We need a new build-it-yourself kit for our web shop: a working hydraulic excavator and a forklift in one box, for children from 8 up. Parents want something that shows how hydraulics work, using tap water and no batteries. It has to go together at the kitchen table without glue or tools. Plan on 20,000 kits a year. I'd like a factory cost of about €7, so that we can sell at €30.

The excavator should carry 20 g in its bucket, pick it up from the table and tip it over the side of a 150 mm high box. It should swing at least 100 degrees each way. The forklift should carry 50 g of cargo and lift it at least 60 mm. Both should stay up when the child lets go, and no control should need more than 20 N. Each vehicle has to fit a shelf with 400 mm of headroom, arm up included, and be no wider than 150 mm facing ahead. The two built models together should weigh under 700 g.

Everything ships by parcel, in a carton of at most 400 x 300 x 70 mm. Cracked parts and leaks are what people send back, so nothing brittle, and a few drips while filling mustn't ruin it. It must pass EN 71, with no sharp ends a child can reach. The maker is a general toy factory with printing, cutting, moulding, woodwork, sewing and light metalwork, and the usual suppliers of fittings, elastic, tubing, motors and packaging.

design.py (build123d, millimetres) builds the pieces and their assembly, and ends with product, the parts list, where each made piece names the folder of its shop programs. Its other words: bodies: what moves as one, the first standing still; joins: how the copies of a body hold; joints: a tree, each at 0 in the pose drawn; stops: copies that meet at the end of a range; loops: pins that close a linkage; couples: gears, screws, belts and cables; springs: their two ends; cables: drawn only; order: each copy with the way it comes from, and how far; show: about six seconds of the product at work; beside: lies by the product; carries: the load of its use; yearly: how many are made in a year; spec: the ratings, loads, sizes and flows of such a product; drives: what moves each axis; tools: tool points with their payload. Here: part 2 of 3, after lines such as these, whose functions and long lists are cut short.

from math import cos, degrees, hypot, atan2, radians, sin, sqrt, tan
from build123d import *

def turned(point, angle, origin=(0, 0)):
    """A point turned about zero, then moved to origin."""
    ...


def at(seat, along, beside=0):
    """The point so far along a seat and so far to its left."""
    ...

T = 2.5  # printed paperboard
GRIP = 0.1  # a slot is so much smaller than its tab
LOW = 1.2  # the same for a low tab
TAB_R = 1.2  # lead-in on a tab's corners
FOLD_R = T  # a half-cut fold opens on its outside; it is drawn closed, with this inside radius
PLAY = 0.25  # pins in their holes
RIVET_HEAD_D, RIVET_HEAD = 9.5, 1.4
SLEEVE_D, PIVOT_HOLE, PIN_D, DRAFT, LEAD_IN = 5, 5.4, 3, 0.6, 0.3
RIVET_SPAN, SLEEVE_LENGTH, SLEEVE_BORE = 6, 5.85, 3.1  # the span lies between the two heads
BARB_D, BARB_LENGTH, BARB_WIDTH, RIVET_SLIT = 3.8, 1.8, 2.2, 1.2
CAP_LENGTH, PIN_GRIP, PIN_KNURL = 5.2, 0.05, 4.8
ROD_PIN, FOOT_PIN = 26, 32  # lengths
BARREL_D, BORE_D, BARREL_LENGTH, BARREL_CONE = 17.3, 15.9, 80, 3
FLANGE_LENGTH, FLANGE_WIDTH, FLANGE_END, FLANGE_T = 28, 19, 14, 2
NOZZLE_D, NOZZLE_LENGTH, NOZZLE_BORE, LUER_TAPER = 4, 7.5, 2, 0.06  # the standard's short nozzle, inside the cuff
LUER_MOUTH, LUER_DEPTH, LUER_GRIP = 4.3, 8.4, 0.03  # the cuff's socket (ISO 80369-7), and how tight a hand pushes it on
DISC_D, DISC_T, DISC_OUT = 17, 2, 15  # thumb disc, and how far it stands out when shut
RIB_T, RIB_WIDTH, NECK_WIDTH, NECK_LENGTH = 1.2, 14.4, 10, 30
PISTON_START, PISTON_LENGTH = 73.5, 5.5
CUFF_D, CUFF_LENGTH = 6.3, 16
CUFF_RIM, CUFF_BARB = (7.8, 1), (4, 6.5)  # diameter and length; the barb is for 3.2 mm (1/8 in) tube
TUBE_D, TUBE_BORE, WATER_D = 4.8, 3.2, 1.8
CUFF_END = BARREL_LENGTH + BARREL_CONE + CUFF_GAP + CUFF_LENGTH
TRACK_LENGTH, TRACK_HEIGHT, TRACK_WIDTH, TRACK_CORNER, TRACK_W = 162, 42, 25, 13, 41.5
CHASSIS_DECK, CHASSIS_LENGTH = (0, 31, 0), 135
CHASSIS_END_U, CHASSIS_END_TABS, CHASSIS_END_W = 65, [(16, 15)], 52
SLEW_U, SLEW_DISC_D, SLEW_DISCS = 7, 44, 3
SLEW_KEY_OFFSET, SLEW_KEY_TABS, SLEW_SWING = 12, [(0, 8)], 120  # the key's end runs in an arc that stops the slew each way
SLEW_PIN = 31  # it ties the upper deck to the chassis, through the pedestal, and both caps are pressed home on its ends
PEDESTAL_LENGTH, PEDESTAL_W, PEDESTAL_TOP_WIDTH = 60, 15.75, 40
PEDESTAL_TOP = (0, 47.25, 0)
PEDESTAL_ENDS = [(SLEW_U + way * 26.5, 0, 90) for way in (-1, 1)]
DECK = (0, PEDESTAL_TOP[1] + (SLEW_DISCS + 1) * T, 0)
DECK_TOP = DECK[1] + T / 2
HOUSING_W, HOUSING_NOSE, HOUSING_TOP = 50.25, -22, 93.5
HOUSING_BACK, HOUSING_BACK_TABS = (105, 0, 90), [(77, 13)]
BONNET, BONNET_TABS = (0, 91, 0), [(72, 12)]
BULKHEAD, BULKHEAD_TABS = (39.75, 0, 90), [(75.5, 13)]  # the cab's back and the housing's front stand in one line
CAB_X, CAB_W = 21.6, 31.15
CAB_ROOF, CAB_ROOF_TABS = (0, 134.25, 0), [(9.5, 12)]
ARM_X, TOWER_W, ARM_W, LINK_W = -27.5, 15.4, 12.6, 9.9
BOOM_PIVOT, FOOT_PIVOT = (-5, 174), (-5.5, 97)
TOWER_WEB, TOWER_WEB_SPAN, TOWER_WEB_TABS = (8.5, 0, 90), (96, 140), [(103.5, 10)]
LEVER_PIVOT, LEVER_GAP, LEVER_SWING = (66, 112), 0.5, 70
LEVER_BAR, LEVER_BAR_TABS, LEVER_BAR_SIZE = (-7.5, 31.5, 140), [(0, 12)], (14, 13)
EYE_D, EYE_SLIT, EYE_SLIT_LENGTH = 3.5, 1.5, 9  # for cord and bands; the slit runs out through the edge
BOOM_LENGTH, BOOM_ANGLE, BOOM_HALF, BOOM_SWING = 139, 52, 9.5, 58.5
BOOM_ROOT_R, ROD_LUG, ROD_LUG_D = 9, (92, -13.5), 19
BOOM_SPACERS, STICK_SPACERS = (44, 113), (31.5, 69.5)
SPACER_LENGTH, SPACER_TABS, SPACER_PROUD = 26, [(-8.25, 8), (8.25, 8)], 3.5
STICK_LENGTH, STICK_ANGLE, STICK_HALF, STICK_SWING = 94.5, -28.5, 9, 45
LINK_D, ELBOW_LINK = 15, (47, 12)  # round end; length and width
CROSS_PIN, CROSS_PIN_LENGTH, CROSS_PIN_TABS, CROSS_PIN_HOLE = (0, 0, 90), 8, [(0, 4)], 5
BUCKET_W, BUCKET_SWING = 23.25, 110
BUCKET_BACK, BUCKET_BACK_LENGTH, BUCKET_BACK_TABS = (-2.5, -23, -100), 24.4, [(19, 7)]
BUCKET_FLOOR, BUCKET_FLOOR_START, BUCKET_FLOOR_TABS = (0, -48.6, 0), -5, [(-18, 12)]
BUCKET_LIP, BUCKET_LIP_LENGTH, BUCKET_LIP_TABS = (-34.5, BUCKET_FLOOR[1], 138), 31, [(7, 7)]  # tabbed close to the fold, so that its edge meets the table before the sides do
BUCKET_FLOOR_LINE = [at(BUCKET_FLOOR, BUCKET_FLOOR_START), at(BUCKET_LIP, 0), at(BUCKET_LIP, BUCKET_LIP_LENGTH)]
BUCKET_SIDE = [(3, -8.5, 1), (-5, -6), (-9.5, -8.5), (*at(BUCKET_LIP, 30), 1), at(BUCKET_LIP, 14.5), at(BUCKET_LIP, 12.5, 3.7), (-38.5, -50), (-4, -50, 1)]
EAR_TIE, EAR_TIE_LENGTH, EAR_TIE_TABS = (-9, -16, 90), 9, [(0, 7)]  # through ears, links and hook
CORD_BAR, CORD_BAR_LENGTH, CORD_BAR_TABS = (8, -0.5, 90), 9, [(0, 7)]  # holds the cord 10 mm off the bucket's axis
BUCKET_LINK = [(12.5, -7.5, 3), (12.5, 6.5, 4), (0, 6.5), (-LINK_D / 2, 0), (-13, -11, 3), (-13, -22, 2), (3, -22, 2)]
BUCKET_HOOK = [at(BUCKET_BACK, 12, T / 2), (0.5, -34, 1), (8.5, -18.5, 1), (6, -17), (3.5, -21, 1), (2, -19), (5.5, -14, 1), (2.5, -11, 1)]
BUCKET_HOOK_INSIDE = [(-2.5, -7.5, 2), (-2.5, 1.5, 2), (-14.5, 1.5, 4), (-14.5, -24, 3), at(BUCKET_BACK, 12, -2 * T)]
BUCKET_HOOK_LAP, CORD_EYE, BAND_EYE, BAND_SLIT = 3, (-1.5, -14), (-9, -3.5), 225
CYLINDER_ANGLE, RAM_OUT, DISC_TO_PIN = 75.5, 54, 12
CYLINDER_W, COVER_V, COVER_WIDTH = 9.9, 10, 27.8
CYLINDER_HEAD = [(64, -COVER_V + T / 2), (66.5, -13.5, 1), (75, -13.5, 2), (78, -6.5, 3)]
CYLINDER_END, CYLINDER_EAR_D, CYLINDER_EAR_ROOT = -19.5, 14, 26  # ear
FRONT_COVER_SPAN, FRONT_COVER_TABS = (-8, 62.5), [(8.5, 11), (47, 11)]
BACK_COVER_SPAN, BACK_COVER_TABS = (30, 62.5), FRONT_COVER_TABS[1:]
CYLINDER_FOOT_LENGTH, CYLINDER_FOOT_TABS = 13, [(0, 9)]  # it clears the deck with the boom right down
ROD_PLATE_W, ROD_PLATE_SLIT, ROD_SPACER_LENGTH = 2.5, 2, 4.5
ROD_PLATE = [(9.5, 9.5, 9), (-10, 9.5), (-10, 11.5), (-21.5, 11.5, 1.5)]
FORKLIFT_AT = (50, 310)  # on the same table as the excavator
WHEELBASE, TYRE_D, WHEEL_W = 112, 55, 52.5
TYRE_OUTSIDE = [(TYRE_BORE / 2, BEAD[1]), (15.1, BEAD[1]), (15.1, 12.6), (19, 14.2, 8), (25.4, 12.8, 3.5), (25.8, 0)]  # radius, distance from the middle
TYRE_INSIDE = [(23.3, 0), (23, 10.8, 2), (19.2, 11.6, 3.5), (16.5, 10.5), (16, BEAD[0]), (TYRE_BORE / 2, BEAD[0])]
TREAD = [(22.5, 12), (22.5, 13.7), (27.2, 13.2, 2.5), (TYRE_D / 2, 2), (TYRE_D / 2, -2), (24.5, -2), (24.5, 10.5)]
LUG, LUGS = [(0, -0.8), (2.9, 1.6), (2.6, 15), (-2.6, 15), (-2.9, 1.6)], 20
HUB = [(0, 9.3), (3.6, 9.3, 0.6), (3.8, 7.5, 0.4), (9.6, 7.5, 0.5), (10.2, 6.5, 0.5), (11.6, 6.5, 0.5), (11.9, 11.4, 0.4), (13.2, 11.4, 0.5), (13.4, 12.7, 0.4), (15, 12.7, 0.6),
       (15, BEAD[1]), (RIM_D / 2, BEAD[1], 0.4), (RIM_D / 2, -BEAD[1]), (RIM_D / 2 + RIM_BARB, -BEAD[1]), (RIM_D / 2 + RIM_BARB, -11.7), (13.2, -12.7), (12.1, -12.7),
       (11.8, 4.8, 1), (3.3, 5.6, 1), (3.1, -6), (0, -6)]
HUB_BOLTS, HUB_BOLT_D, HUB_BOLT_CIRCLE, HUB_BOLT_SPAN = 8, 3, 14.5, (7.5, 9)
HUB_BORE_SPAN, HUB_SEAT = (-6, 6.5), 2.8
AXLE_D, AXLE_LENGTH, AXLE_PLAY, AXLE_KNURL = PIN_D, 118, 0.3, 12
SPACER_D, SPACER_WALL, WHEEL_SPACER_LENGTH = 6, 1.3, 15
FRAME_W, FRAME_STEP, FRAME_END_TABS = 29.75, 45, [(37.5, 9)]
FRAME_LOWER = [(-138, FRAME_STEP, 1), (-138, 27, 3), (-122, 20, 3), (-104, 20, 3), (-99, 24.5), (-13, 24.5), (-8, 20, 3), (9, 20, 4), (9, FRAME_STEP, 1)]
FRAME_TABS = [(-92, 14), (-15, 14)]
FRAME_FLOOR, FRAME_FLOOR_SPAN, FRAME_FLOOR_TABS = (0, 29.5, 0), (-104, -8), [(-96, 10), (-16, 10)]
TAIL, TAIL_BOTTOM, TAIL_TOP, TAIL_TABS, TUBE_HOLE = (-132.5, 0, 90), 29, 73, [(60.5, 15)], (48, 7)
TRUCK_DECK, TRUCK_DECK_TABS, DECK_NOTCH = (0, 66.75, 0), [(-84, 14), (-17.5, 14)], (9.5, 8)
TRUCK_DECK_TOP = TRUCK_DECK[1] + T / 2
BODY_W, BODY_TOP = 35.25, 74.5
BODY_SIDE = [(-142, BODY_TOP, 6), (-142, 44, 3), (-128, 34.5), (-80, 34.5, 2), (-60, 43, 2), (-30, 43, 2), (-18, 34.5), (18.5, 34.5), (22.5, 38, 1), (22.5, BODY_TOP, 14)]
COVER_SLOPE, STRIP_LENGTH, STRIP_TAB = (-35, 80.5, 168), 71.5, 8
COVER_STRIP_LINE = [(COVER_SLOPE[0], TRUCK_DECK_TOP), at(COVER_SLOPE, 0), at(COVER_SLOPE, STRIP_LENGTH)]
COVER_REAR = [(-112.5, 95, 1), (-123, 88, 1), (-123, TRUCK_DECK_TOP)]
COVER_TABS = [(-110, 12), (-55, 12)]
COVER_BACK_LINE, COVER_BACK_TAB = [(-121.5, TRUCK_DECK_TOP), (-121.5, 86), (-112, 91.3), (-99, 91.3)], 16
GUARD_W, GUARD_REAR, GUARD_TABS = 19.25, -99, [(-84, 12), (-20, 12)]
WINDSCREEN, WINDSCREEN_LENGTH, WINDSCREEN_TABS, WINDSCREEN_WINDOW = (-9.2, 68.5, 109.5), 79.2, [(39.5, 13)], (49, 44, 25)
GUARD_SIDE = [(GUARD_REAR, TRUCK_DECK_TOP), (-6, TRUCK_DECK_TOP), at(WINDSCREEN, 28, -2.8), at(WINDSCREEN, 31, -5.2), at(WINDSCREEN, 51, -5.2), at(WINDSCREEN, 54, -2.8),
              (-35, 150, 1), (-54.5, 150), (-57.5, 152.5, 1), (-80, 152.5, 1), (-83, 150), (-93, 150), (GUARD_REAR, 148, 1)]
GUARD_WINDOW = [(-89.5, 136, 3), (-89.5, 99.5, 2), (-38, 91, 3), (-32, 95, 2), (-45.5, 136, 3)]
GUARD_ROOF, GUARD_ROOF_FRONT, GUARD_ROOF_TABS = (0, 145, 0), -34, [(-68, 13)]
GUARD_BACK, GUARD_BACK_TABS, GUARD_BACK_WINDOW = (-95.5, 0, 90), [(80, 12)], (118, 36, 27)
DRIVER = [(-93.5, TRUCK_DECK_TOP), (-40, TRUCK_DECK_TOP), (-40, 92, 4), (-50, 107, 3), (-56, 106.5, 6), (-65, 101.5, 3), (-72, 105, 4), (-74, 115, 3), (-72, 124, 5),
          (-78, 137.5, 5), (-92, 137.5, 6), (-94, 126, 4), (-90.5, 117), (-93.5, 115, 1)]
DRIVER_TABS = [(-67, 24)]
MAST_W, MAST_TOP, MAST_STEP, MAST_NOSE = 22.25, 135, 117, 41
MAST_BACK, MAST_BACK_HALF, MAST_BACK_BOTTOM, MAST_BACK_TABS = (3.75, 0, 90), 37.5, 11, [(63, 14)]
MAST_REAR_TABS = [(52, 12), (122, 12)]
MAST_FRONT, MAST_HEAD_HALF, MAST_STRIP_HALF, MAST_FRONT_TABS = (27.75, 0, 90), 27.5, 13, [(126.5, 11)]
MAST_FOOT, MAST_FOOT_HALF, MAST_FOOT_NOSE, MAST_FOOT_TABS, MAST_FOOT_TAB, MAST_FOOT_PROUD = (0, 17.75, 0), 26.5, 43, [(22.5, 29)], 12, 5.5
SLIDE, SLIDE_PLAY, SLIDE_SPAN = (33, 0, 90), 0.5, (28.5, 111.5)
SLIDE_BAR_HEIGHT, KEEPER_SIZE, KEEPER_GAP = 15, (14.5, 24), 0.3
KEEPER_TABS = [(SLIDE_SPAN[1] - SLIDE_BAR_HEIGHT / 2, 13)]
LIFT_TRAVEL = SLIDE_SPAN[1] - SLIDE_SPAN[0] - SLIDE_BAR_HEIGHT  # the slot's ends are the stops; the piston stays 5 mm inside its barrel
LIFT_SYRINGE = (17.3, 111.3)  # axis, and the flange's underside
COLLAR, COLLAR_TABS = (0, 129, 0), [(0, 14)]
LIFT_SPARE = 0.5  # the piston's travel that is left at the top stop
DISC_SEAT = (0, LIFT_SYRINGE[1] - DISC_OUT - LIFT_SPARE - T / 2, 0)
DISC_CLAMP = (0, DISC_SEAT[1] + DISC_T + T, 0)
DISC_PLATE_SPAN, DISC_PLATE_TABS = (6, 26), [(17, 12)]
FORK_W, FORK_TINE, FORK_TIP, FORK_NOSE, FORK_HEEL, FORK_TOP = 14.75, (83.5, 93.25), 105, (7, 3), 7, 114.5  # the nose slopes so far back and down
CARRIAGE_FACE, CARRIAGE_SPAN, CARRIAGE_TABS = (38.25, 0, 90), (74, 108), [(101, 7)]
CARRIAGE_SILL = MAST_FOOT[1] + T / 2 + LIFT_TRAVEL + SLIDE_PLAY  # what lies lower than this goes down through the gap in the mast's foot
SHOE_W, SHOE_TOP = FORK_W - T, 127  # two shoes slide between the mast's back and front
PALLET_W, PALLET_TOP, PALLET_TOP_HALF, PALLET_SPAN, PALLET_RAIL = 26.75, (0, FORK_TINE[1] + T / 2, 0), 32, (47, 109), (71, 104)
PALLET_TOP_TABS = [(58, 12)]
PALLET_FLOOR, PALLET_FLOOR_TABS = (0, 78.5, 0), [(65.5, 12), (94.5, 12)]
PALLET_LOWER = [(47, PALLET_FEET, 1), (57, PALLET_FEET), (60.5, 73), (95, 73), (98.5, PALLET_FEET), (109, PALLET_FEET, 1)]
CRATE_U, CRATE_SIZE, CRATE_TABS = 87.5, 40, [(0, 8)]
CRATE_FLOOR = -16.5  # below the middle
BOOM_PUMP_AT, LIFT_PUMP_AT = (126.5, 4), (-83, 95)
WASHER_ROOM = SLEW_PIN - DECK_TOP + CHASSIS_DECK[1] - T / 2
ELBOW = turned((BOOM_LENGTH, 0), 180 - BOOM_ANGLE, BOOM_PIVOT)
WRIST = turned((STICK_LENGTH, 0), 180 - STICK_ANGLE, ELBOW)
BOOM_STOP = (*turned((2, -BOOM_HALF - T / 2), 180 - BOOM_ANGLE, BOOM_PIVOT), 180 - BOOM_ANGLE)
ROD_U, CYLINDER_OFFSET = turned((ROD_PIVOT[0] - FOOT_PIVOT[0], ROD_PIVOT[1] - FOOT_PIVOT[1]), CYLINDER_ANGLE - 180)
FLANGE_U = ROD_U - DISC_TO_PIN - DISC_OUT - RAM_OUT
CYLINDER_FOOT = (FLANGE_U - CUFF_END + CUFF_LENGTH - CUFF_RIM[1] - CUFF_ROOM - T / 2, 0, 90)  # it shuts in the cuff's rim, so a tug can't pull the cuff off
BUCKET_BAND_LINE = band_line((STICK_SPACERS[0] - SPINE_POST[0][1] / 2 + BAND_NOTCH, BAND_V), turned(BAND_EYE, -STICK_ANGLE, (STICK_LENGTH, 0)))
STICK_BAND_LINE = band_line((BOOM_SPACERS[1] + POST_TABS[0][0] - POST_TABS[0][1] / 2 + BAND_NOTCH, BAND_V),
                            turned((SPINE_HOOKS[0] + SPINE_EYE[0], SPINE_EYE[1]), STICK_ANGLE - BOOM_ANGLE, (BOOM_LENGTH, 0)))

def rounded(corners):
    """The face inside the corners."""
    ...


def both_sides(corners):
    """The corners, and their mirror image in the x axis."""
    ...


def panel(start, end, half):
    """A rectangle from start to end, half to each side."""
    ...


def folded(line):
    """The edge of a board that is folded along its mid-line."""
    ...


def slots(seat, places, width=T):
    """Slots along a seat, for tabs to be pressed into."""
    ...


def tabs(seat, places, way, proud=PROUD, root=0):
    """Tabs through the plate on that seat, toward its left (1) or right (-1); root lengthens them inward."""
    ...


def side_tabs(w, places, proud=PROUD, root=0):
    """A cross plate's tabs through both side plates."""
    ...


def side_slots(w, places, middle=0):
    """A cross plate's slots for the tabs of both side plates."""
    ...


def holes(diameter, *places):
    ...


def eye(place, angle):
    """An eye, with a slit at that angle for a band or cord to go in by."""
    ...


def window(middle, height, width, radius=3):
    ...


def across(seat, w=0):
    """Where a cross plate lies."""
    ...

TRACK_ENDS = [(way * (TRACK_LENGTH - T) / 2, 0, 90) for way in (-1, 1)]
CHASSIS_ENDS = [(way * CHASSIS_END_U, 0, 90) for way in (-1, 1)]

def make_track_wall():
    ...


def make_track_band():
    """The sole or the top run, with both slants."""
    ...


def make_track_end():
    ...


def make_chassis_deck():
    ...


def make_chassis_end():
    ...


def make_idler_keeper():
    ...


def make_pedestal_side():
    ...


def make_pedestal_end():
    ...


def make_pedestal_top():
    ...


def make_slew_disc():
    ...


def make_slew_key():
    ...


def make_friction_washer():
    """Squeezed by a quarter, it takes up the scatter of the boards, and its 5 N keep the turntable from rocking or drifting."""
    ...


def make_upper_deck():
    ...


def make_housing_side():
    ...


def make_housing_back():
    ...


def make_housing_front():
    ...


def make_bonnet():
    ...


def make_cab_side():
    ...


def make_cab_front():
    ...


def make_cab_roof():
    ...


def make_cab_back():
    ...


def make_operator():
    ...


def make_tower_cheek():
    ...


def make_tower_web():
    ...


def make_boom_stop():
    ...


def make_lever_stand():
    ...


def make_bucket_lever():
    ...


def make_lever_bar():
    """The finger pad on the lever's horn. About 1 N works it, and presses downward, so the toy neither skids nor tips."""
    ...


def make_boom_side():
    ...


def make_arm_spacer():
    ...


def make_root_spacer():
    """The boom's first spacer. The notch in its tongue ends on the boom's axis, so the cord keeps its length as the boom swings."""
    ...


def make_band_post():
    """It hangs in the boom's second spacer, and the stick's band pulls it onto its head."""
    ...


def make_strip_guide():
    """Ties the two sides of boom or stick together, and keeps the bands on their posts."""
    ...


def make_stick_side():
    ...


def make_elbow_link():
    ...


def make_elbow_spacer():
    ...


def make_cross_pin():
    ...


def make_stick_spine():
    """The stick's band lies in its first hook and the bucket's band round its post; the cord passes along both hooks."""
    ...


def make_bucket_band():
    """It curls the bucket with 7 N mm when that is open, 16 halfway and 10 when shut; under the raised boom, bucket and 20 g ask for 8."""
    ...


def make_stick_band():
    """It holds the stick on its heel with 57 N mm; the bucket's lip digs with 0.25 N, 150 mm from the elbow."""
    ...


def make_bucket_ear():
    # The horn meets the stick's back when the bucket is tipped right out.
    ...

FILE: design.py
def make_bucket_link():
    with BuildPart() as link:
        with BuildSketch():
            Circle(LINK_D / 2)
            add(rounded(BUCKET_LINK))
            slots(CROSS_PIN, CROSS_PIN_TABS)
            slots(EAR_TIE, EAR_TIE_TABS)
            slots(CORD_BAR, CORD_BAR_TABS)
        extrude(amount=T / 2, both=True)
    return link.part


def make_ear_tie():
    with BuildPart() as tie:
        with BuildSketch():
            Rectangle(EAR_TIE_LENGTH, 2 * LINK_W - T)
            side_tabs(ARM_W, EAR_TIE_TABS, 0, ARM_W - LINK_W)
        extrude(amount=T / 2, both=True)
    return tie.part


def make_cord_bar():
    with BuildPart() as bar:
        with BuildSketch():
            Rectangle(CORD_BAR_LENGTH, 2 * LINK_W - T)
            side_tabs(LINK_W, CORD_BAR_TABS, 0)
        extrude(amount=T / 2, both=True)
    return bar.part


def make_bucket_back():
    with BuildPart() as back:
        with BuildSketch():
            add(panel(0, BUCKET_BACK_LENGTH, BUCKET_W - T / 2))
            side_tabs(BUCKET_W, BUCKET_BACK_TABS, 0)
            slots((0, 0, 0), [(0, 2 * BUCKET_HOOK_LAP)])
        extrude(amount=T / 2, both=True)
    return back.part


def make_bucket_floor():
    with BuildPart() as floor:
        extrude(folded(BUCKET_FLOOR_LINE), amount=BUCKET_W - T / 2, both=True)
        with BuildSketch(Plane(across(BUCKET_LIP))):
            side_tabs(BUCKET_W, BUCKET_LIP_TABS, LOW)
        extrude(amount=T / 2, both=True)
        for along, length in BUCKET_FLOOR_TABS:
            with Locations(*[(*at(BUCKET_FLOOR, along), way * ARM_W) for way in (1, -1)]):
                Box(length - GRIP, 2 * T, T - GRIP, mode=Mode.SUBTRACT)
    return floor.part


def make_bucket_side():
    with BuildPart() as side:
        with BuildSketch():
            add(rounded(BUCKET_SIDE))
            slots(BUCKET_BACK, BUCKET_BACK_TABS)
            slots(BUCKET_LIP, BUCKET_LIP_TABS)
        extrude(amount=T / 2, both=True)
    return side.part


def make_bucket_hook():
    """It is threaded on the ear tie and straddles the bucket's back. The cord is tied in one eye, the band lies in the other."""
    with BuildPart() as hook:
        with BuildSketch():
            add(rounded(BUCKET_HOOK + BUCKET_HOOK_INSIDE))
            slots(BUCKET_BACK, [(BUCKET_HOOK_LAP + BUCKET_BACK_LENGTH / 2, BUCKET_BACK_LENGTH)])
            slots(EAR_TIE, [(0, EAR_TIE_LENGTH)])
            holes(EYE_D, CORD_EYE)
            eye(BAND_EYE, BAND_SLIT)
        extrude(amount=T / 2, both=True)
    return hook.part


# ---- Excavator: cylinder


def make_cylinder_side():
    half, ear = COVER_V - T / 2, CYLINDER_EAR_D / 2
    with BuildPart() as side:
        with BuildSketch():
            add(rounded([(CYLINDER_END, -half, 6), *both_sides(CYLINDER_HEAD), (CYLINDER_EAR_ROOT, half), (ear, CYLINDER_OFFSET + ear, ear),
                         (-ear, CYLINDER_OFFSET + ear, ear), (CYLINDER_END, half, 3)]))
            tabs((0, -COVER_V, 0), FRONT_COVER_TABS, -1)
            tabs((0, COVER_V, 0), BACK_COVER_TABS, 1, LOW)
            slots((FLANGE_U - FLANGE_T / 2, 0, 90), [(0, FLANGE_WIDTH - 1)], FLANGE_T)
            slots(CYLINDER_FOOT, CYLINDER_FOOT_TABS)
            holes(PIN_D + PLAY, (0, CYLINDER_OFFSET))
        extrude(amount=T / 2, both=True)
    return side.part


def make_cylinder_front():
    with BuildPart() as cover:
        with BuildSketch():
            add(rounded(both_sides([(u, COVER_WIDTH / 2, 3) for u in FRONT_COVER_SPAN])))
            side_slots(CYLINDER_W, FRONT_COVER_TABS)
        extrude(amount=T / 2, both=True)
    return cover.part


def make_cylinder_back():
    with BuildPart() as cover:
        with BuildSketch():
            add(rounded(both_sides([(u, COVER_WIDTH / 2, 3) for u in BACK_COVER_SPAN])))
            side_slots(CYLINDER_W, BACK_COVER_TABS)
        extrude(amount=T / 2, both=True)
    return cover.part


def make_cylinder_foot():
    with BuildPart() as foot:
        with BuildSketch():
            Rectangle(CYLINDER_FOOT_LENGTH, 2 * CYLINDER_W - T)
            side_tabs(CYLINDER_W, CYLINDER_FOOT_TABS, 0)
            holes(CUFF_D + PLAY, (0, 0))
        extrude(amount=T / 2, both=True)
    return foot.part


def make_rod_plate():
    with BuildPart() as plate:
        with BuildSketch():
            add(rounded(both_sides(ROD_PLATE)))
            # A T slot for the thumb disc and one rib of the plunger.
            slots((-DISC_TO_PIN - DISC_T / 2, 0, 90), [(0, DISC_D)], DISC_T)
            add(panel(ROD_PLATE[-1][0], -DISC_TO_PIN - DISC_T / 2, ROD_PLATE_SLIT / 2), mode=Mode.SUBTRACT)
            holes(PIN_D + PLAY, (0, 0))
        extrude(amount=T / 2, both=True)
    return plate.part


# ---- Rivets and pins: the head bears at z = 0, the shank points to -z


def make_pin_cap():
    bore, draft = (PIN_D - PIN_GRIP) / 2, (CAP_LENGTH - T) * tan(radians(DRAFT))
    with BuildPart() as cap:
        with BuildSketch(Plane.XZ):
            # Shank and bore are straight where they grip, and have draft beyond.
            add(rounded([(0, 0), (0, RIVET_HEAD), (RIVET_HEAD_D / 2, RIVET_HEAD, 0.8), (RIVET_HEAD_D / 2, 0), (SLEEVE_D / 2, 0), (SLEEVE_D / 2, -T),
                         (SLEEVE_D / 2 - draft, -CAP_LENGTH, LEAD_IN), (bore + draft, -CAP_LENGTH, LEAD_IN), (bore, -T), (bore, 0)]))
        revolve(axis=Axis.Z)
    return cap.part


def make_rivet_sleeve():
    bore, taper = SLEEVE_BORE / 2, tan(radians(DRAFT))
    with BuildPart() as sleeve:
        with BuildSketch(Plane.XZ):
            # The moving plate turns on the root; the straight tip is pressed into the fixed one.
            add(rounded([(bore, RIVET_HEAD), (RIVET_HEAD_D / 2, RIVET_HEAD, 0.8), (RIVET_HEAD_D / 2, 0), (SLEEVE_D / 2 + (SLEEVE_LENGTH - T) * taper, 0),
                         (SLEEVE_D / 2, T - SLEEVE_LENGTH), (SLEEVE_D / 2, -SLEEVE_LENGTH, LEAD_IN), (bore + SLEEVE_LENGTH * taper, -SLEEVE_LENGTH, LEAD_IN), (bore, 0)]))
        revolve(axis=Axis.Z)
    return sleeve.part


def make_rivet_pin():
    """Its two legs snap out behind the sleeve's head, and are pinched together to take the joint apart."""
    catch = -RIVET_SPAN - RIVET_HEAD
    tip = catch - BARB_LENGTH
    with BuildPart() as pin:
        with BuildSketch(Plane.XZ):
            add(rounded([(0, tip), (0, 0), (PIN_D / 2, 0), (PIN_D / 2, catch), (BARB_D / 2, catch), (BARB_D / 2, catch - 2 * LEAD_IN), (PIN_D / 2 - LEAD_IN / 2, tip)]))
        revolve(axis=Axis.Z)
        Box(BARB_WIDTH, BARB_D + T, 2 * (T - tip), mode=Mode.INTERSECT)
        Box(BARB_D, RIVET_SLIT, 2 * (T - tip), mode=Mode.SUBTRACT)
        with BuildSketch(Plane.XZ):
            add(rounded([(0, 0), (0, RIVET_HEAD), (RIVET_HEAD_D / 2, RIVET_HEAD, 0.8), (RIVET_HEAD_D / 2, 0)]))
        revolve(axis=Axis.Z)
    return pin.part


def bush(length):
    """A length of plastic tube."""
    with BuildPart() as spacer:
        with BuildSketch():
            Circle(SPACER_D / 2)
            holes(SPACER_D - 2 * SPACER_WALL, (0, 0))
        extrude(amount=length / 2, both=True)
    return spacer.part


def make_rod_spacer():
    return bush(ROD_SPACER_LENGTH)


def steel_pin(length):
    with BuildPart() as pin:
        Cylinder(PIN_D / 2, length)
        chamfer(pin.edges().filter_by(GeomType.CIRCLE), LEAD_IN)
    return pin.part


def make_slew_pin():
    return steel_pin(SLEW_PIN)


def make_rod_pin():
    return steel_pin(ROD_PIN)


def make_foot_pin():
    return steel_pin(FOOT_PIN)


# ---- Syringe: the flange's outer face at z = 0, the nozzle toward +z, the plunger shut


def make_syringe_barrel():
    neck = BARREL_LENGTH + BARREL_CONE
    tip, root, wall = neck + NOZZLE_LENGTH, (NOZZLE_D + LUER_TAPER * NOZZLE_LENGTH) / 2, (BARREL_D - BORE_D) / 2
    with BuildPart() as barrel:
        with BuildSketch():
            with BuildLine():
                for way in (1, -1):
                    ThreePointArc((-FLANGE_LENGTH / 2, way * FLANGE_END / 2), (0, way * FLANGE_WIDTH / 2), (FLANGE_LENGTH / 2, way * FLANGE_END / 2))
                    Line((way * FLANGE_LENGTH / 2, -FLANGE_END / 2), (way * FLANGE_LENGTH / 2, FLANGE_END / 2))
            make_face()
            holes(BORE_D, (0, 0))
        extrude(amount=FLANGE_T)
        with BuildSketch(Plane.XZ):
            add(rounded([(BORE_D / 2, FLANGE_T), (BARREL_D / 2, FLANGE_T), (BARREL_D / 2, BARREL_LENGTH, 1), (root, neck), (NOZZLE_D / 2, tip), (NOZZLE_BORE / 2, tip),
                         (NOZZLE_BORE / 2, neck - wall), (BORE_D / 2, BARREL_LENGTH - wall)]))
        revolve(axis=Axis.Z)
    return barrel.part


def make_syringe_plunger():
    neck = -DISC_OUT + NECK_LENGTH
    with BuildPart() as plunger:
        with Locations((0, 0, -DISC_OUT + DISC_T / 2)):
            Cylinder(DISC_D / 2, DISC_T)
        with BuildSketch(Plane.XZ, Plane.YZ):
            half = [(NECK_WIDTH / 2, -DISC_OUT + DISC_T), (NECK_WIDTH / 2, neck - NECK_LENGTH / 2), (RIB_WIDTH / 2, neck), (RIB_WIDTH / 2, PISTON_START)]
            add(rounded(half + [(-x, z) for x, z in reversed(half)]))
        extrude(amount=RIB_T / 2, both=True)
        with Locations(*[(0, 0, z) for z in (neck, PISTON_START - 14, PISTON_START - 5, PISTON_START - RIB_T / 2)]):
            Cylinder(RIB_WIDTH / 2 + LEAD_IN, RIB_T)
    return plunger.part


def make_syringe_piston():
    lip, start, end = BORE_D / 2, PISTON_START, PISTON_START + PISTON_LENGTH
    with BuildPart() as piston:
        with BuildSketch(Plane.XZ):
            add(rounded([(0, start), (lip, start), (lip, start + 1.5), (lip - 0.7, start + 2), (lip - 0.7, end - 2), (lip, end - 1.5), (lip, end), (0, end + BARREL_CONE)]))
        revolve(axis=Axis.Z)
    return piston.part


def make_tube_cuff():
    """A Luer slip socket with a rim, and a barb that the tube is pushed over."""
    start = CUFF_END - CUFF_LENGTH
    floor, floor_d = start + LUER_DEPTH, LUER_MOUTH - LUER_TAPER * LUER_DEPTH
    (rim_d, rim), (barb_d, barb) = CUFF_RIM, CUFF_BARB
    shoulder, crest = CUFF_END - barb, CUFF_END - barb / 2
    with BuildPart() as cuff:
        with BuildSketch(Plane.XZ):
            add(rounded([(LUER_MOUTH / 2, start), (rim_d / 2, start), (rim_d / 2, start + rim), (CUFF_D / 2, start + rim),
                         (CUFF_D / 2, shoulder, LEAD_IN), (TUBE_BORE / 2, shoulder), (TUBE_BORE / 2, crest), (barb_d / 2, crest), (TUBE_BORE / 2 - GRIP, CUFF_END),
                         (NOZZLE_BORE / 2, CUFF_END), (NOZZLE_BORE / 2, floor), (floor_d / 2, floor)]))
        revolve(axis=Axis.Z)
    return cuff.part


# ---- Forklift: wheels (z points outward)


def make_tyre():
    half = TYRE_OUTSIDE + TYRE_INSIDE
    with BuildPart() as lug:
        with BuildSketch(Plane.XZ):
            add(rounded(TREAD))
        revolve(axis=Axis.Z)
        with BuildSketch(Plane.YZ):
            add(rounded(LUG))
        extrude(amount=TYRE_D, mode=Mode.INTERSECT)
    with BuildPart() as tyre:
        with BuildSketch(Plane.XZ):
            add(rounded(half))
            mirror(about=Plane.XZ)
        revolve(axis=Axis.Z)
        # Two rows of lugs, half a pitch apart.
        with PolarLocations(0, LUGS):
            add(lug.part)
        with PolarLocations(0, LUGS, start_angle=180 / LUGS):
            add(lug.part, rotation=(180, 0, 0))
    return tyre.part


def make_hub():
    with BuildPart() as hub:
        with BuildSketch(Plane.XZ):
            add(rounded(HUB))
        revolve(axis=Axis.Z)
        with BuildSketch(Plane.XY.offset(HUB_BOLT_SPAN[0])):
            with PolarLocations(HUB_BOLT_CIRCLE / 2, HUB_BOLTS):
                Circle(HUB_BOLT_D / 2)
        extrude(amount=HUB_BOLT_SPAN[1] - HUB_BOLT_SPAN[0], taper=10)
        with BuildSketch(Plane.XZ):
            # The axle's knurl bites into the straight end of the bore.
            bore, (mouth, floor) = (AXLE_D - PIN_GRIP) / 2, HUB_BORE_SPAN
            wide = bore + (floor - mouth - HUB_SEAT) * tan(radians(DRAFT))
            add(rounded([(0, mouth), (wide + LEAD_IN, mouth), (wide, mouth + LEAD_IN), (bore, floor - HUB_SEAT), (bore, floor), (0, floor)]))
        revolve(axis=Axis.Z, mode=Mode.SUBTRACT)
    return hub.part


def make_axle():
    return steel_pin(AXLE_LENGTH)


def make_wheel_spacer():
    return bush(WHEEL_SPACER_LENGTH)


# ---- Forklift: frame, body and engine cover


def make_frame_plate():
    front, rear, top = MAST_BACK[0] - T / 2, TAIL[0] + T / 2, TRUCK_DECK[1] - T / 2
    with BuildPart() as plate:
        with BuildSketch():
            add(rounded([*FRAME_LOWER, (front, FRAME_STEP), (front, top), (rear, top), (rear, FRAME_STEP)]))
            tabs(TRUCK_DECK, FRAME_TABS, 1, 0)
            slots(MAST_BACK, FRAME_END_TABS)
            slots(TAIL, FRAME_END_TABS)
            slots(FRAME_FLOOR, FRAME_FLOOR_TABS)
            holes(AXLE_D + AXLE_PLAY, (0, TYRE_D / 2), (-WHEELBASE, TYRE_D / 2))
        extrude(amount=T / 2, both=True)
    return plate.part


def make_frame_floor():
    with BuildPart() as floor:
        with BuildSketch():
            add(panel(*FRAME_FLOOR_SPAN, FRAME_W - T / 2))
            side_tabs(FRAME_W, FRAME_FLOOR_TABS, 0)
        extrude(amount=T / 2, both=True)
    return floor.part


def make_tail_plate():
    frame, body = FRAME_W - T / 2, BODY_W - T / 2
    with BuildPart() as tail:
        with BuildSketch():
            add(rounded(both_sides([(TAIL_BOTTOM, frame), (FRAME_STEP, frame), (FRAME_STEP, body), (TAIL_TOP, body)])))
            side_tabs(FRAME_W, FRAME_END_TABS, 0)
            side_tabs(BODY_W, TAIL_TABS, 0)
            holes(TUBE_HOLE[1], (TUBE_HOLE[0], 0))
        extrude(amount=T / 2, both=True)
    return tail.part


STRIP_W, STRIP_WIDTH = (GUARD_W + FRAME_W + T) / 2, FRAME_W - GUARD_W


def make_truck_deck():
    front = MAST_BACK[0] - T / 2
    with BuildPart() as deck:
        with BuildSketch():
            add(panel(TAIL[0] + T / 2, front, BODY_W - T / 2))
            side_tabs(BODY_W, TRUCK_DECK_TABS)
            side_slots(FRAME_W, FRAME_TABS + COVER_TABS)
            side_slots(GUARD_W, GUARD_TABS)
            slots((0, 0, 0), DRIVER_TABS)
            slots((COVER_SLOPE[0], 0, 90), [(way * STRIP_W, STRIP_TAB) for way in (1, -1)])
            slots((COVER_BACK_LINE[0][0], 0, 90), [(0, COVER_BACK_TAB)])
            # The tube goes down through this notch.
            with Locations((front, 0)):
                SlotOverall(2 * DECK_NOTCH[0], DECK_NOTCH[1], mode=Mode.SUBTRACT)
        extrude(amount=T / 2, both=True)
    return deck.part


def make_body_side():
    with BuildPart() as side:
        with BuildSketch():
            add(rounded(BODY_SIDE))
            slots(TRUCK_DECK, TRUCK_DECK_TABS)
            slots(TAIL, TAIL_TABS)
            slots(MAST_BACK, MAST_BACK_TABS)
        extrude(amount=T / 2, both=True)
    return side.part


def make_cover_side():
    front, knee, step = COVER_SLOPE[0] - T / 2, T / 2 * tan(radians(COVER_SLOPE[2] - 90) / 2), STRIP_LENGTH + 2 * PLAY
    with BuildPart() as side:
        with BuildSketch():
            add(rounded([(front, TRUCK_DECK_TOP), (*at(COVER_SLOPE, knee, T / 2), FOLD_R), at(COVER_SLOPE, step, T / 2), at(COVER_SLOPE, step), *COVER_REAR]))
            tabs(TRUCK_DECK, COVER_TABS, -1, 0)
        extrude(amount=T / 2, both=True)
    return side.part


def make_cover_strip():
    with BuildPart() as strip:
        extrude(folded(COVER_STRIP_LINE), amount=STRIP_WIDTH / 2, both=True)
        with BuildSketch(Plane(across((COVER_SLOPE[0], 0, 90)))):
            tabs((TRUCK_DECK[1], 0, 90), [(0, STRIP_TAB)], 1, 0)
        extrude(amount=T / 2, both=True)
    return strip.part


def make_cover_back():
    with BuildPart() as back:
        extrude(folded(COVER_BACK_LINE), amount=FRAME_W - T / 2, both=True)
        with BuildSketch(Plane(across((COVER_BACK_LINE[0][0], 0, 90)))):
            tabs((TRUCK_DECK[1], 0, 90), [(0, COVER_BACK_TAB)], 1)
        extrude(amount=T / 2, both=True)
    return back.part


# ---- Forklift: cab


def make_guard_side():
    with BuildPart() as side:
        with BuildSketch():
            add(rounded(GUARD_SIDE))
            add(rounded(GUARD_WINDOW), mode=Mode.SUBTRACT)
            tabs(TRUCK_DECK, GUARD_TABS, -1)
            slots(GUARD_ROOF, GUARD_ROOF_TABS)
            slots(WINDSCREEN, WINDSCREEN_TABS)
            slots(GUARD_BACK, GUARD_BACK_TABS)
        extrude(amount=T / 2, both=True)
    return side.part


def make_guard_roof():
    with BuildPart() as roof:
        with BuildSketch():
            add(panel(GUARD_REAR, GUARD_ROOF_FRONT, GUARD_W - T / 2))
            side_tabs(GUARD_W, GUARD_ROOF_TABS)
        extrude(amount=T / 2, both=True)
    return roof.part


def make_windscreen():
    with BuildPart() as screen:
        with BuildSketch():
            add(panel(0, WINDSCREEN_LENGTH, GUARD_W - T / 2))
            side_tabs(GUARD_W, WINDSCREEN_TABS)
            window(*WINDSCREEN_WINDOW)
        extrude(amount=T / 2, both=True)
    return screen.part


def make_guard_back():
    with BuildPart() as back:
        with BuildSketch():
            add(panel(TRUCK_DECK_TOP, GUARD_ROOF[1] - T / 2, GUARD_W - T / 2))
            side_tabs(GUARD_W, GUARD_BACK_TABS, 0)
            window(*GUARD_BACK_WINDOW)
        extrude(amount=T / 2, both=True)
    return back.part

def make_driver():
    with BuildPart() as driver:
        with BuildSketch():
            add(rounded(DRIVER))
            tabs(TRUCK_DECK, DRIVER_TABS, -1)
        extrude(amount=T / 2, both=True)
    return driver.part


# ---- Forklift: mast and carriage

LIFT_FLANGE = (LIFT_SYRINGE[1] + FLANGE_T / 2, 0, 90)
SLIDE_BAR_TABS = [(KEEPER_TABS[0][0], SLIDE_BAR_HEIGHT)]


def make_mast_side():
    rear, front, low = MAST_BACK[0] + T / 2, MAST_FRONT[0] - T / 2, MAST_FOOT[1] + T / 2
    with BuildPart() as side:
        with BuildSketch():
            add(rounded([(rear, low), (MAST_NOSE, low, 1.5), (MAST_NOSE, MAST_STEP, 4), (front, MAST_STEP), (front, MAST_TOP), (rear, MAST_TOP)]))
            tabs(MAST_BACK, MAST_REAR_TABS, 1, 0)
            tabs(MAST_FRONT, MAST_FRONT_TABS, -1)
            tabs(MAST_FOOT, MAST_FOOT_TABS, -1, MAST_FOOT_PROUD)
            with Locations(at(SLIDE, sum(SLIDE_SPAN) / 2)):
                Rectangle(T + SLIDE_PLAY, SLIDE_SPAN[1] - SLIDE_SPAN[0], mode=Mode.SUBTRACT)
        extrude(amount=T / 2, both=True)
    return side.part


def make_mast_back():
    frame, body = FRAME_W - T / 2, BODY_W - T / 2
    with BuildPart() as back:
        with BuildSketch():
            add(rounded(both_sides([(MAST_BACK_BOTTOM, frame, 3), (FRAME_STEP, frame), (FRAME_STEP, body), (BODY_TOP, body), (BODY_TOP, MAST_BACK_HALF), (MAST_TOP, MAST_BACK_HALF, 6)])))
            side_tabs(FRAME_W, FRAME_END_TABS, 0)
            side_tabs(BODY_W, MAST_BACK_TABS, LOW)
            side_slots(MAST_W, MAST_REAR_TABS)
            slots((MAST_FOOT[1], 0, 90), [(0, MAST_FOOT_TAB)])
            slots((COLLAR[1], 0, 90), COLLAR_TABS)
            slots(LIFT_FLANGE, [(0, FLANGE_WIDTH - 2)], FLANGE_T)
        extrude(amount=T / 2, both=True)
    return back.part


def make_mast_front():
    with BuildPart() as front:
        with BuildSketch():
            add(rounded(both_sides([(MAST_BACK_BOTTOM, MAST_STRIP_HALF, 1), (MAST_STEP + 1, MAST_STRIP_HALF, 1), (MAST_STEP + 1, MAST_HEAD_HALF, 2), (MAST_TOP, MAST_HEAD_HALF, 2)])))
            side_slots(MAST_W, MAST_FRONT_TABS)
            slots((MAST_FOOT[1], 0, 90), [(0, MAST_FOOT_TAB)])
            slots(LIFT_FLANGE, [(0, FLANGE_WIDTH - 1)], FLANGE_T)
        extrude(amount=T / 2, both=True)
    return front.part


def make_mast_foot():
    rear, front, gap = MAST_BACK[0] + T / 2, MAST_FRONT[0] - T / 2, FORK_W + T / 2 + SLIDE_PLAY
    with BuildPart() as foot:
        with BuildSketch():
            add(rounded(both_sides([(rear, MAST_FOOT_HALF), (MAST_FOOT_NOSE, MAST_FOOT_HALF, 2), (MAST_FOOT_NOSE, gap, 2), (front, gap)])))
            side_slots(MAST_W, MAST_FOOT_TABS)
            tabs(MAST_BACK, [(0, MAST_FOOT_TAB)], 1, 0)
            tabs(MAST_FRONT, [(0, MAST_FOOT_TAB)], -1)
        extrude(amount=T / 2, both=True)
    return foot.part


def make_barrel_collar():
    front = MAST_FRONT[0] - T / 2
    with BuildPart() as collar:
        with BuildSketch():
            add(panel(MAST_BACK[0] + T / 2, front, MAST_W - T / 2))
            tabs(MAST_BACK, COLLAR_TABS, 1, 0)
            with Locations((front, 0)):
                SlotCenterToCenter(2 * (front - LIFT_SYRINGE[0]), BARREL_D + 2 * PLAY, mode=Mode.SUBTRACT)
        extrude(amount=T / 2, both=True)
    return collar.part


def make_fork():
    (low, high), (run, fall), face, mast = FORK_TINE, FORK_NOSE, CARRIAGE_FACE[0] - T / 2, MAST_FRONT[0]
    with BuildPart() as fork:
        with BuildSketch():
            add(rounded([(FORK_HEEL, CARRIAGE_SILL, 2), (mast, CARRIAGE_SILL), (mast, low, 1), (FORK_TIP, low, 3), (FORK_TIP, high - fall, 2), (FORK_TIP - run, high, 4),
                         (face, high), (face, FORK_TOP, 1), (mast, FORK_TOP, 1), (FORK_HEEL, DISC_CLAMP[1] + 2 * T, 2)]))
            tabs(CARRIAGE_FACE, CARRIAGE_TABS, -1, LOW)
            slots(SLIDE, SLIDE_BAR_TABS)
            slots(DISC_SEAT, DISC_PLATE_TABS)
            slots(DISC_CLAMP, DISC_PLATE_TABS)
        extrude(amount=T / 2, both=True)
    return fork.part


def make_guide_shoe():
    rear, front = MAST_BACK[0] + T / 2 + PLAY, MAST_FRONT[0] - T / 2 - PLAY
    with BuildPart() as shoe:
        with BuildSketch():
            with Locations(((rear + front) / 2, (CARRIAGE_SILL + SHOE_TOP) / 2)):
                RectangleRounded(front - rear, SHOE_TOP - CARRIAGE_SILL, TAB_R)
            slots(DISC_SEAT, DISC_PLATE_TABS)
            slots(DISC_CLAMP, DISC_PLATE_TABS)
        extrude(amount=T / 2, both=True)
    return shoe.part


def make_disc_seat():
    with BuildPart() as seat:
        with BuildSketch():
            add(panel(*DISC_PLATE_SPAN, SHOE_W - T / 2))
            side_tabs(FORK_W, DISC_PLATE_TABS, LOW, T)
        extrude(amount=T / 2, both=True)
    return seat.part


def make_disc_clamp():
    front = DISC_PLATE_SPAN[1]
    with BuildPart() as clamp:
        with BuildSketch():
            add(panel(*DISC_PLATE_SPAN, SHOE_W - T / 2))
            side_tabs(FORK_W, DISC_PLATE_TABS, LOW, T)
            with Locations((front, 0)):
                SlotCenterToCenter(2 * (front - LIFT_SYRINGE[0]), NECK_WIDTH + 2 * PLAY, mode=Mode.SUBTRACT)
        extrude(amount=T / 2, both=True)
    return clamp.part


def make_carriage_face():
    (low, top), half, apron = CARRIAGE_SPAN, MAST_W - T / 2 - PLAY, FORK_W - (T - GRIP) / 2
    with BuildPart() as face:
        with BuildSketch():
            add(rounded(both_sides([(low, apron, 1), (CARRIAGE_SILL, apron), (CARRIAGE_SILL, half, 1), (top, half, 1)])))
            side_slots(FORK_W, [(sum(FORK_TINE) / 2, FORK_TINE[1] - FORK_TINE[0]), *CARRIAGE_TABS])
        extrude(amount=T / 2, both=True)
    return face.part


KEEPER_W = MAST_W + T + KEEPER_GAP


def make_slide_bar():
    with BuildPart() as bar:
        with BuildSketch():
            add(panel(SLIDE_SPAN[1] - SLIDE_BAR_HEIGHT, SLIDE_SPAN[1], KEEPER_W - T / 2))
            side_tabs(KEEPER_W, KEEPER_TABS, SPACER_PROUD)
        extrude(amount=T / 2, both=True)
    return bar.part


def make_slide_keeper():
    with BuildPart() as keeper:
        with BuildSketch():
            with Locations(at(SLIDE, KEEPER_TABS[0][0])):
                RectangleRounded(*KEEPER_SIZE, 3)
            slots(SLIDE, KEEPER_TABS)
        extrude(amount=T / 2, both=True)
    return keeper.part


# ---- Forklift: pallet and crate

CRATE_WALL = (CRATE_SIZE - T) / 2


def make_pallet_side():
    (rear, front), (rail, top), deck = PALLET_SPAN, PALLET_RAIL, FORK_TINE[1]
    with BuildPart() as side:
        with BuildSketch():
            add(rounded([*PALLET_LOWER, (front, top, 3), (rail, top, 3), (rail, deck), (rear, deck)]))
            tabs(PALLET_TOP, PALLET_TOP_TABS, 1, 0)
            slots(PALLET_FLOOR, PALLET_FLOOR_TABS)
        extrude(amount=T / 2, both=True)
    return side.part


def make_pallet_top():
    (rear, front), rail = PALLET_SPAN, PALLET_RAIL[0]
    with BuildPart() as top:
        with BuildSketch():
            add(rounded(both_sides([(rear - 2, PALLET_TOP_HALF, 1), (front, PALLET_TOP_HALF, 1)])))
            side_slots(PALLET_W, [(front, 2 * (front - rail)), *PALLET_TOP_TABS])
        extrude(amount=T / 2, both=True)
    return top.part


def make_pallet_floor():
    with BuildPart() as floor:
        with BuildSketch():
            add(panel(*PALLET_SPAN, PALLET_W - T / 2))
            side_tabs(PALLET_W, PALLET_FLOOR_TABS, LOW)
        extrude(amount=T / 2, both=True)
    return floor.part


def make_crate_side():
    with BuildPart() as side:
        with BuildSketch():
            with Locations((0, -T / 2)):
                Rectangle(CRATE_SIZE - 2 * T, CRATE_SIZE - T)
            tabs((0, CRATE_WALL, 0), CRATE_TABS, 1, LOW)
            for way in (1, -1):
                tabs((-way * CRATE_WALL, 0, 90), CRATE_TABS, way, LOW)
            slots((0, CRATE_FLOOR, 0), CRATE_TABS)
        extrude(amount=T / 2, both=True)
    return side.part


def make_crate_end():
    with BuildPart() as end:
        with BuildSketch():
            with Locations((-T / 2, 0)):
                Rectangle(CRATE_SIZE - T, CRATE_SIZE)
            tabs((CRATE_WALL, 0, 90), CRATE_TABS, -1, LOW)
            for way in (1, -1):
                slots((0, way * CRATE_SIZE / 2, 0), CRATE_TABS, 2 * T)
            slots((CRATE_FLOOR, 0, 90), CRATE_TABS)
        extrude(amount=T / 2, both=True)
    return end.part


def make_crate_floor():
    with BuildPart() as floor:
        with BuildSketch():
            Rectangle(CRATE_SIZE - 2 * T, CRATE_SIZE - 2 * T)
            for angle in range(0, 360, 90):
                tabs((*turned((0, CRATE_WALL), angle), angle), CRATE_TABS, 1, 0)
        extrude(amount=T / 2, both=True)
    return floor.part


def make_crate_lid():
    with BuildPart() as lid:
        with BuildSketch():
            Rectangle(CRATE_SIZE, CRATE_SIZE)
            for angle in range(0, 360, 90):
                slots((*turned((0, CRATE_SIZE / 2), angle), angle), CRATE_TABS, 2 * T)
        extrude(amount=T / 2, both=True)
    return lid.part


# ---- Where things stand


def link(place, angle):
    """The side view of a link of the arm; its w runs away from the cab."""
    return Plane((ARM_X, *place), x_dir=(0, -cos(radians(angle)), sin(radians(angle))), z_dir=(-1, 0, 0)).location


def pair(view, w, piece):
    """Two side plates, the first at -w."""
    return [view * Pos(0, 0, way * w) * piece for way in (-1, 1)]


def outward(view, w, piece):
    """Two round pieces on one axis, each with its z outward, the first at -w."""
    return [view * Rot(turn, 0, 0) * Pos(0, 0, w) * piece for turn in (180, 0)]


BASE = Plane.YZ.location
CAB, TOWER = BASE * Pos(0, 0, CAB_X), BASE * Pos(0, 0, ARM_X)
LEVER = TOWER * Pos(*LEVER_PIVOT)
BOOM, STICK, BUCKET = link(BOOM_PIVOT, BOOM_ANGLE), link(ELBOW, STICK_ANGLE), link(WRIST, 0)
CYLINDER = link(FOOT_PIVOT, CYLINDER_ANGLE) * Pos(0, -CYLINDER_OFFSET)
TRUCK = Pos(*FORKLIFT_AT) * Plane.XZ.location
AXLES = [TRUCK * Pos(u, TYRE_D / 2) for u in (0, -WHEELBASE)]
CRATE = TRUCK * Pos(CRATE_U, FORK_TINE[1] + T + CRATE_SIZE / 2)
SYRINGES = [
    CYLINDER * Pos(FLANGE_U, 0) * Rot(0, -90, 0),
    Plane((*BOOM_PUMP_AT, FLANGE_LENGTH / 2), x_dir=(0, 0, 1), z_dir=(0, 1, 0)).location,
    TRUCK * Pos(*LIFT_SYRINGE) * Rot(-90, 0, 0),
    Pos(*FORKLIFT_AT) * Plane((*LIFT_PUMP_AT, FLANGE_LENGTH / 2), x_dir=(0, 0, 1), z_dir=(-1, 0, 0)).location,
]
PLUNGERS = [place * Pos(0, 0, -out) for place, out in zip(SYRINGES, (RAM_OUT, 0, LIFT_SPARE, LIFT_TRAVEL))]

if __name__ == "__main__":
    sleeve, rivet_pin, cap = make_rivet_sleeve(), make_rivet_pin(), make_pin_cap()
    guide, spacer, cross_pin = make_strip_guide(), make_arm_spacer(), make_cross_pin()
    keeper, tyre, hub, wheel_spacer = make_idler_keeper(), make_tyre(), make_hub(), make_wheel_spacer()
    band, track_end = make_track_band(), make_track_end()
    barrel, plunger, piston, cuff = make_syringe_barrel(), make_syringe_plunger(), make_syringe_piston(), make_tube_cuff()
    slew_axis = Pos(0, SLEW_U, DECK_TOP - SLEW_PIN / 2)
    assembly = Compound(children=[
        BASE * across(CHASSIS_DECK) * make_chassis_deck(),  # Chassis deck-1
        *[BASE * across(seat) * make_chassis_end() for seat in CHASSIS_ENDS],  # Chassis end
        *pair(BASE, TRACK_W, make_track_wall()),  # Track wall
        *pair(BASE, TRACK_W, band),  # Track band
        *pair(BASE * Pos(0, TRACK_HEIGHT) * Rot(0, 0, 180), TRACK_W, band),  # Track band
        *[copy for seat in TRACK_ENDS for copy in [BASE * across(seat, w) * track_end for w in (-TRACK_W, TRACK_W)]],  # Track end
        *pair(BASE * Pos(-CHASSIS_END_U, 0) * Rot(0, 180, 0), -TRACK_W - T, keeper),  # Idler keeper
        *pair(BASE * Pos(CHASSIS_END_U, 0), TRACK_W + T, keeper),  # Idler keeper
        *pair(BASE, PEDESTAL_W, make_pedestal_side()),  # Pedestal side
        *[BASE * across(seat) * make_pedestal_end() for seat in PEDESTAL_ENDS],  # Pedestal end
        BASE * across(PEDESTAL_TOP) * make_pedestal_top(),  # Pedestal top-1
        *[BASE * across((SLEW_U, PEDESTAL_TOP[1] + (k + 1) * T, 0)) * make_slew_disc() for k in range(SLEW_DISCS)],  # Slew disc
        BASE * across((SLEW_U + SLEW_KEY_OFFSET, 0, 90)) * make_slew_key(),  # Slew key-1
        *outward(slew_axis, SLEW_PIN / 2, cap),  # Pin cap
        slew_axis * Pos(0, 0, (WASHER_ROOM - SLEW_PIN) / 2) * make_friction_washer(),  # Friction washer-1
        slew_axis * make_slew_pin(),  # Slew pin-1
        BASE * across(DECK) * make_upper_deck(),  # Upper deck-1
        *pair(BASE, HOUSING_W, make_housing_side()),  # Housing side
        BASE * across(HOUSING_BACK) * make_housing_back(),  # Housing back-1
        BASE * across(BULKHEAD) * make_housing_front(),  # Housing front-1
        BASE * across(BONNET) * make_bonnet(),  # Bonnet-1
        *pair(CAB, CAB_W, make_cab_side()),  # Cab side
        CAB * make_cab_front(),  # Cab front-1
        CAB * across(CAB_ROOF) * make_cab_roof(),  # Cab roof-1
        CAB * across(BULKHEAD) * make_cab_back(),  # Cab back-1
        CAB * make_operator(),  # Operator-1
        *pair(TOWER, TOWER_W, make_tower_cheek()),  # Tower cheek
        TOWER * across(TOWER_WEB) * make_tower_web(),  # Tower web-1
        TOWER * across(BOOM_STOP) * make_boom_stop(),  # Boom stop-1
        *outward(TOWER * Pos(*BOOM_PIVOT), RIVET_SPAN - TOWER_W - T / 2, sleeve)[::-1],  # Rivet sleeve
        *outward(TOWER * Pos(*BOOM_PIVOT), TOWER_W + T / 2, rivet_pin),  # Rivet pin
        *outward(TOWER * Pos(*FOOT_PIVOT), TOWER_W + T / 2, cap),  # Pin cap
        TOWER * Pos(*FOOT_PIVOT) * make_foot_pin(),  # Foot pin-1
        TOWER * Pos(0, 0, T + LEVER_GAP) * make_lever_stand(),  # Lever stand-1
        LEVER * Pos(0, 0, 1.5 * T + LEVER_GAP - RIVET_SPAN) * Rot(180, 0, 0) * sleeve,  # Rivet sleeve-3
        LEVER * Pos(0, 0, 1.5 * T + LEVER_GAP) * rivet_pin,  # Rivet pin-3
        LEVER * make_bucket_lever(),  # Bucket lever-1
        LEVER * across(LEVER_BAR) * make_lever_bar(),  # Lever bar-1
        *pair(BOOM, ARM_W, make_boom_side()),  # Boom side
        BOOM * across((BOOM_SPACERS[0], 0, 0)) * make_root_spacer(),  # Root spacer-1
        BOOM * across((BOOM_SPACERS[1], 0, 0)) * spacer,  # Arm spacer-1
        BOOM * Pos(BOOM_SPACERS[1], 0) * make_band_post(),  # Band post-1
        *[BOOM * across((u, -BOOM_HALF - T / 2, 0)) * guide for u in BOOM_SPACERS],  # Strip guide
        *outward(BOOM * Pos(*ROD_LUG), ARM_W + T / 2, cap),  # Pin cap
        BOOM * Pos(*ROD_LUG) * make_rod_pin(),  # Rod pin-1
        *pair(BOOM * Pos(*ROD_LUG), ARM_W + T / 2 - CAP_LENGTH - ROD_SPACER_LENGTH / 2, make_rod_spacer()),  # Rod spacer
        *pair(STICK, ARM_W, make_stick_side()),  # Stick side
        *pair(STICK, LINK_W, make_elbow_link()),  # Elbow link
        STICK * across((STICK_SPACERS[0], 0, 0)) * make_elbow_spacer(),  # Elbow spacer-1
        STICK * across((STICK_SPACERS[1], 0, 0)) * spacer,  # Arm spacer-2
        STICK * make_stick_spine(),  # Stick spine-1
        BOOM * across(STICK_BAND_LINE[0]) * make_stick_band(),  # Stick band-1
        STICK * across(BUCKET_BAND_LINE[0]) * make_bucket_band(),  # Bucket band-1
        *[STICK * across((u, -STICK_HALF - T / 2, 0)) * guide for u in STICK_SPACERS],  # Strip guide
        *[view * across(CROSS_PIN) * cross_pin for view in (STICK, BUCKET)],  # Cross pin
        *pair(BUCKET, ARM_W, make_bucket_ear()),  # Bucket ear
        *pair(BUCKET, LINK_W, make_bucket_link()),  # Bucket link
        BUCKET * across(EAR_TIE) * make_ear_tie(),  # Ear tie-1
        BUCKET * across(CORD_BAR) * make_cord_bar(),  # Cord bar-1
        BUCKET * across(BUCKET_BACK) * make_bucket_back(),  # Bucket back-1
        BUCKET * make_bucket_floor(),  # Bucket floor-1
        *pair(BUCKET, BUCKET_W, make_bucket_side()),  # Bucket side
        BUCKET * make_bucket_hook(),  # Bucket hook-1
        *pair(CYLINDER, CYLINDER_W, make_cylinder_side()),  # Cylinder side
        CYLINDER * across((0, -COVER_V, 0)) * make_cylinder_front(),  # Cylinder front-1
        CYLINDER * across((0, COVER_V, 0)) * make_cylinder_back(),  # Cylinder back-1
        CYLINDER * across(CYLINDER_FOOT) * make_cylinder_foot(),  # Cylinder foot-1
        *pair(CYLINDER * Pos(ROD_U, 0), ROD_PLATE_W, make_rod_plate()),  # Rod plate
        *[place * barrel for place in SYRINGES],  # Syringe barrel
        *[place * plunger for place in PLUNGERS],  # Syringe plunger
        *[place * piston for place in PLUNGERS],  # Syringe piston
        *[place * cuff for place in SYRINGES],  # Tube cuff
        *pair(TRUCK, FRAME_W, make_frame_plate()),  # Frame plate
        TRUCK * across(FRAME_FLOOR) * make_frame_floor(),  # Frame floor-1
        TRUCK * across(TAIL) * make_tail_plate(),  # Tail plate-1
        TRUCK * across(TRUCK_DECK) * make_truck_deck(),  # Truck deck-1
        *pair(TRUCK, BODY_W, make_body_side()),  # Body side
        *pair(TRUCK, FRAME_W, make_cover_side()),  # Cover side
        *pair(TRUCK, STRIP_W, make_cover_strip()),  # Cover strip
        TRUCK * make_cover_back(),  # Cover back-1
        *pair(TRUCK, GUARD_W, make_guard_side()),  # Guard side
        TRUCK * across(GUARD_ROOF) * make_guard_roof(),  # Guard roof-1
        TRUCK * across(WINDSCREEN) * make_windscreen(),  # Windscreen-1
        TRUCK * across(GUARD_BACK) * make_guard_back(),  # Guard back-1
        TRUCK * make_driver(),  # Driver-1
        *pair(TRUCK, MAST_W, make_mast_side()),  # Mast side
        TRUCK * across(MAST_BACK) * make_mast_back(),  # Mast back-1
        TRUCK * across(MAST_FRONT) * make_mast_front(),  # Mast front-1
        TRUCK * across(MAST_FOOT) * make_mast_foot(),  # Mast foot-1
        TRUCK * across(COLLAR) * make_barrel_collar(),  # Barrel collar-1
        *pair(TRUCK, FORK_W, make_fork()),  # Fork
        *pair(TRUCK, SHOE_W, make_guide_shoe()),  # Guide shoe
        TRUCK * across(DISC_SEAT) * make_disc_seat(),  # Disc seat-1
        TRUCK * across(DISC_CLAMP) * make_disc_clamp(),  # Disc clamp-1
        TRUCK * across(CARRIAGE_FACE) * make_carriage_face(),  # Carriage face-1
        TRUCK * across(SLIDE) * make_slide_bar(),  # Slide bar-1
        *pair(TRUCK, KEEPER_W, make_slide_keeper()),  # Slide keeper
        *pair(TRUCK, PALLET_W, make_pallet_side()),  # Pallet side
        TRUCK * across(PALLET_TOP) * make_pallet_top(),  # Pallet top-1
        TRUCK * across(PALLET_FLOOR) * make_pallet_floor(),  # Pallet floor-1
        *pair(CRATE, CRATE_WALL, make_crate_side()),  # Crate side
        *[CRATE * across((way * CRATE_WALL, 0, 90)) * make_crate_end() for way in (-1, 1)],  # Crate end
        CRATE * across((0, CRATE_FLOOR, 0)) * make_crate_floor(),  # Crate floor-1
        CRATE * across((0, CRATE_WALL, 0)) * make_crate_lid(),  # Crate lid-1
        *[axle * make_axle() for axle in AXLES],  # Axle
        *[copy for axle in AXLES for copy in outward(axle, WHEEL_W + HUB_BORE_SPAN[0] - WHEEL_SPACER_LENGTH / 2, wheel_spacer)],  # Wheel spacer
        *[copy for axle in AXLES for copy in outward(axle, WHEEL_W, hub)],  # Hub
        *[copy for axle in AXLES for copy in outward(axle, WHEEL_W, tyre)],  # Tyre
    ])

# ---- Product
YELLOW, PALE, ORANGE, BLUE = "#ffc20a paint", "#fbdf72 paint", "#fba612 paint", "#0c5fb8 paint"
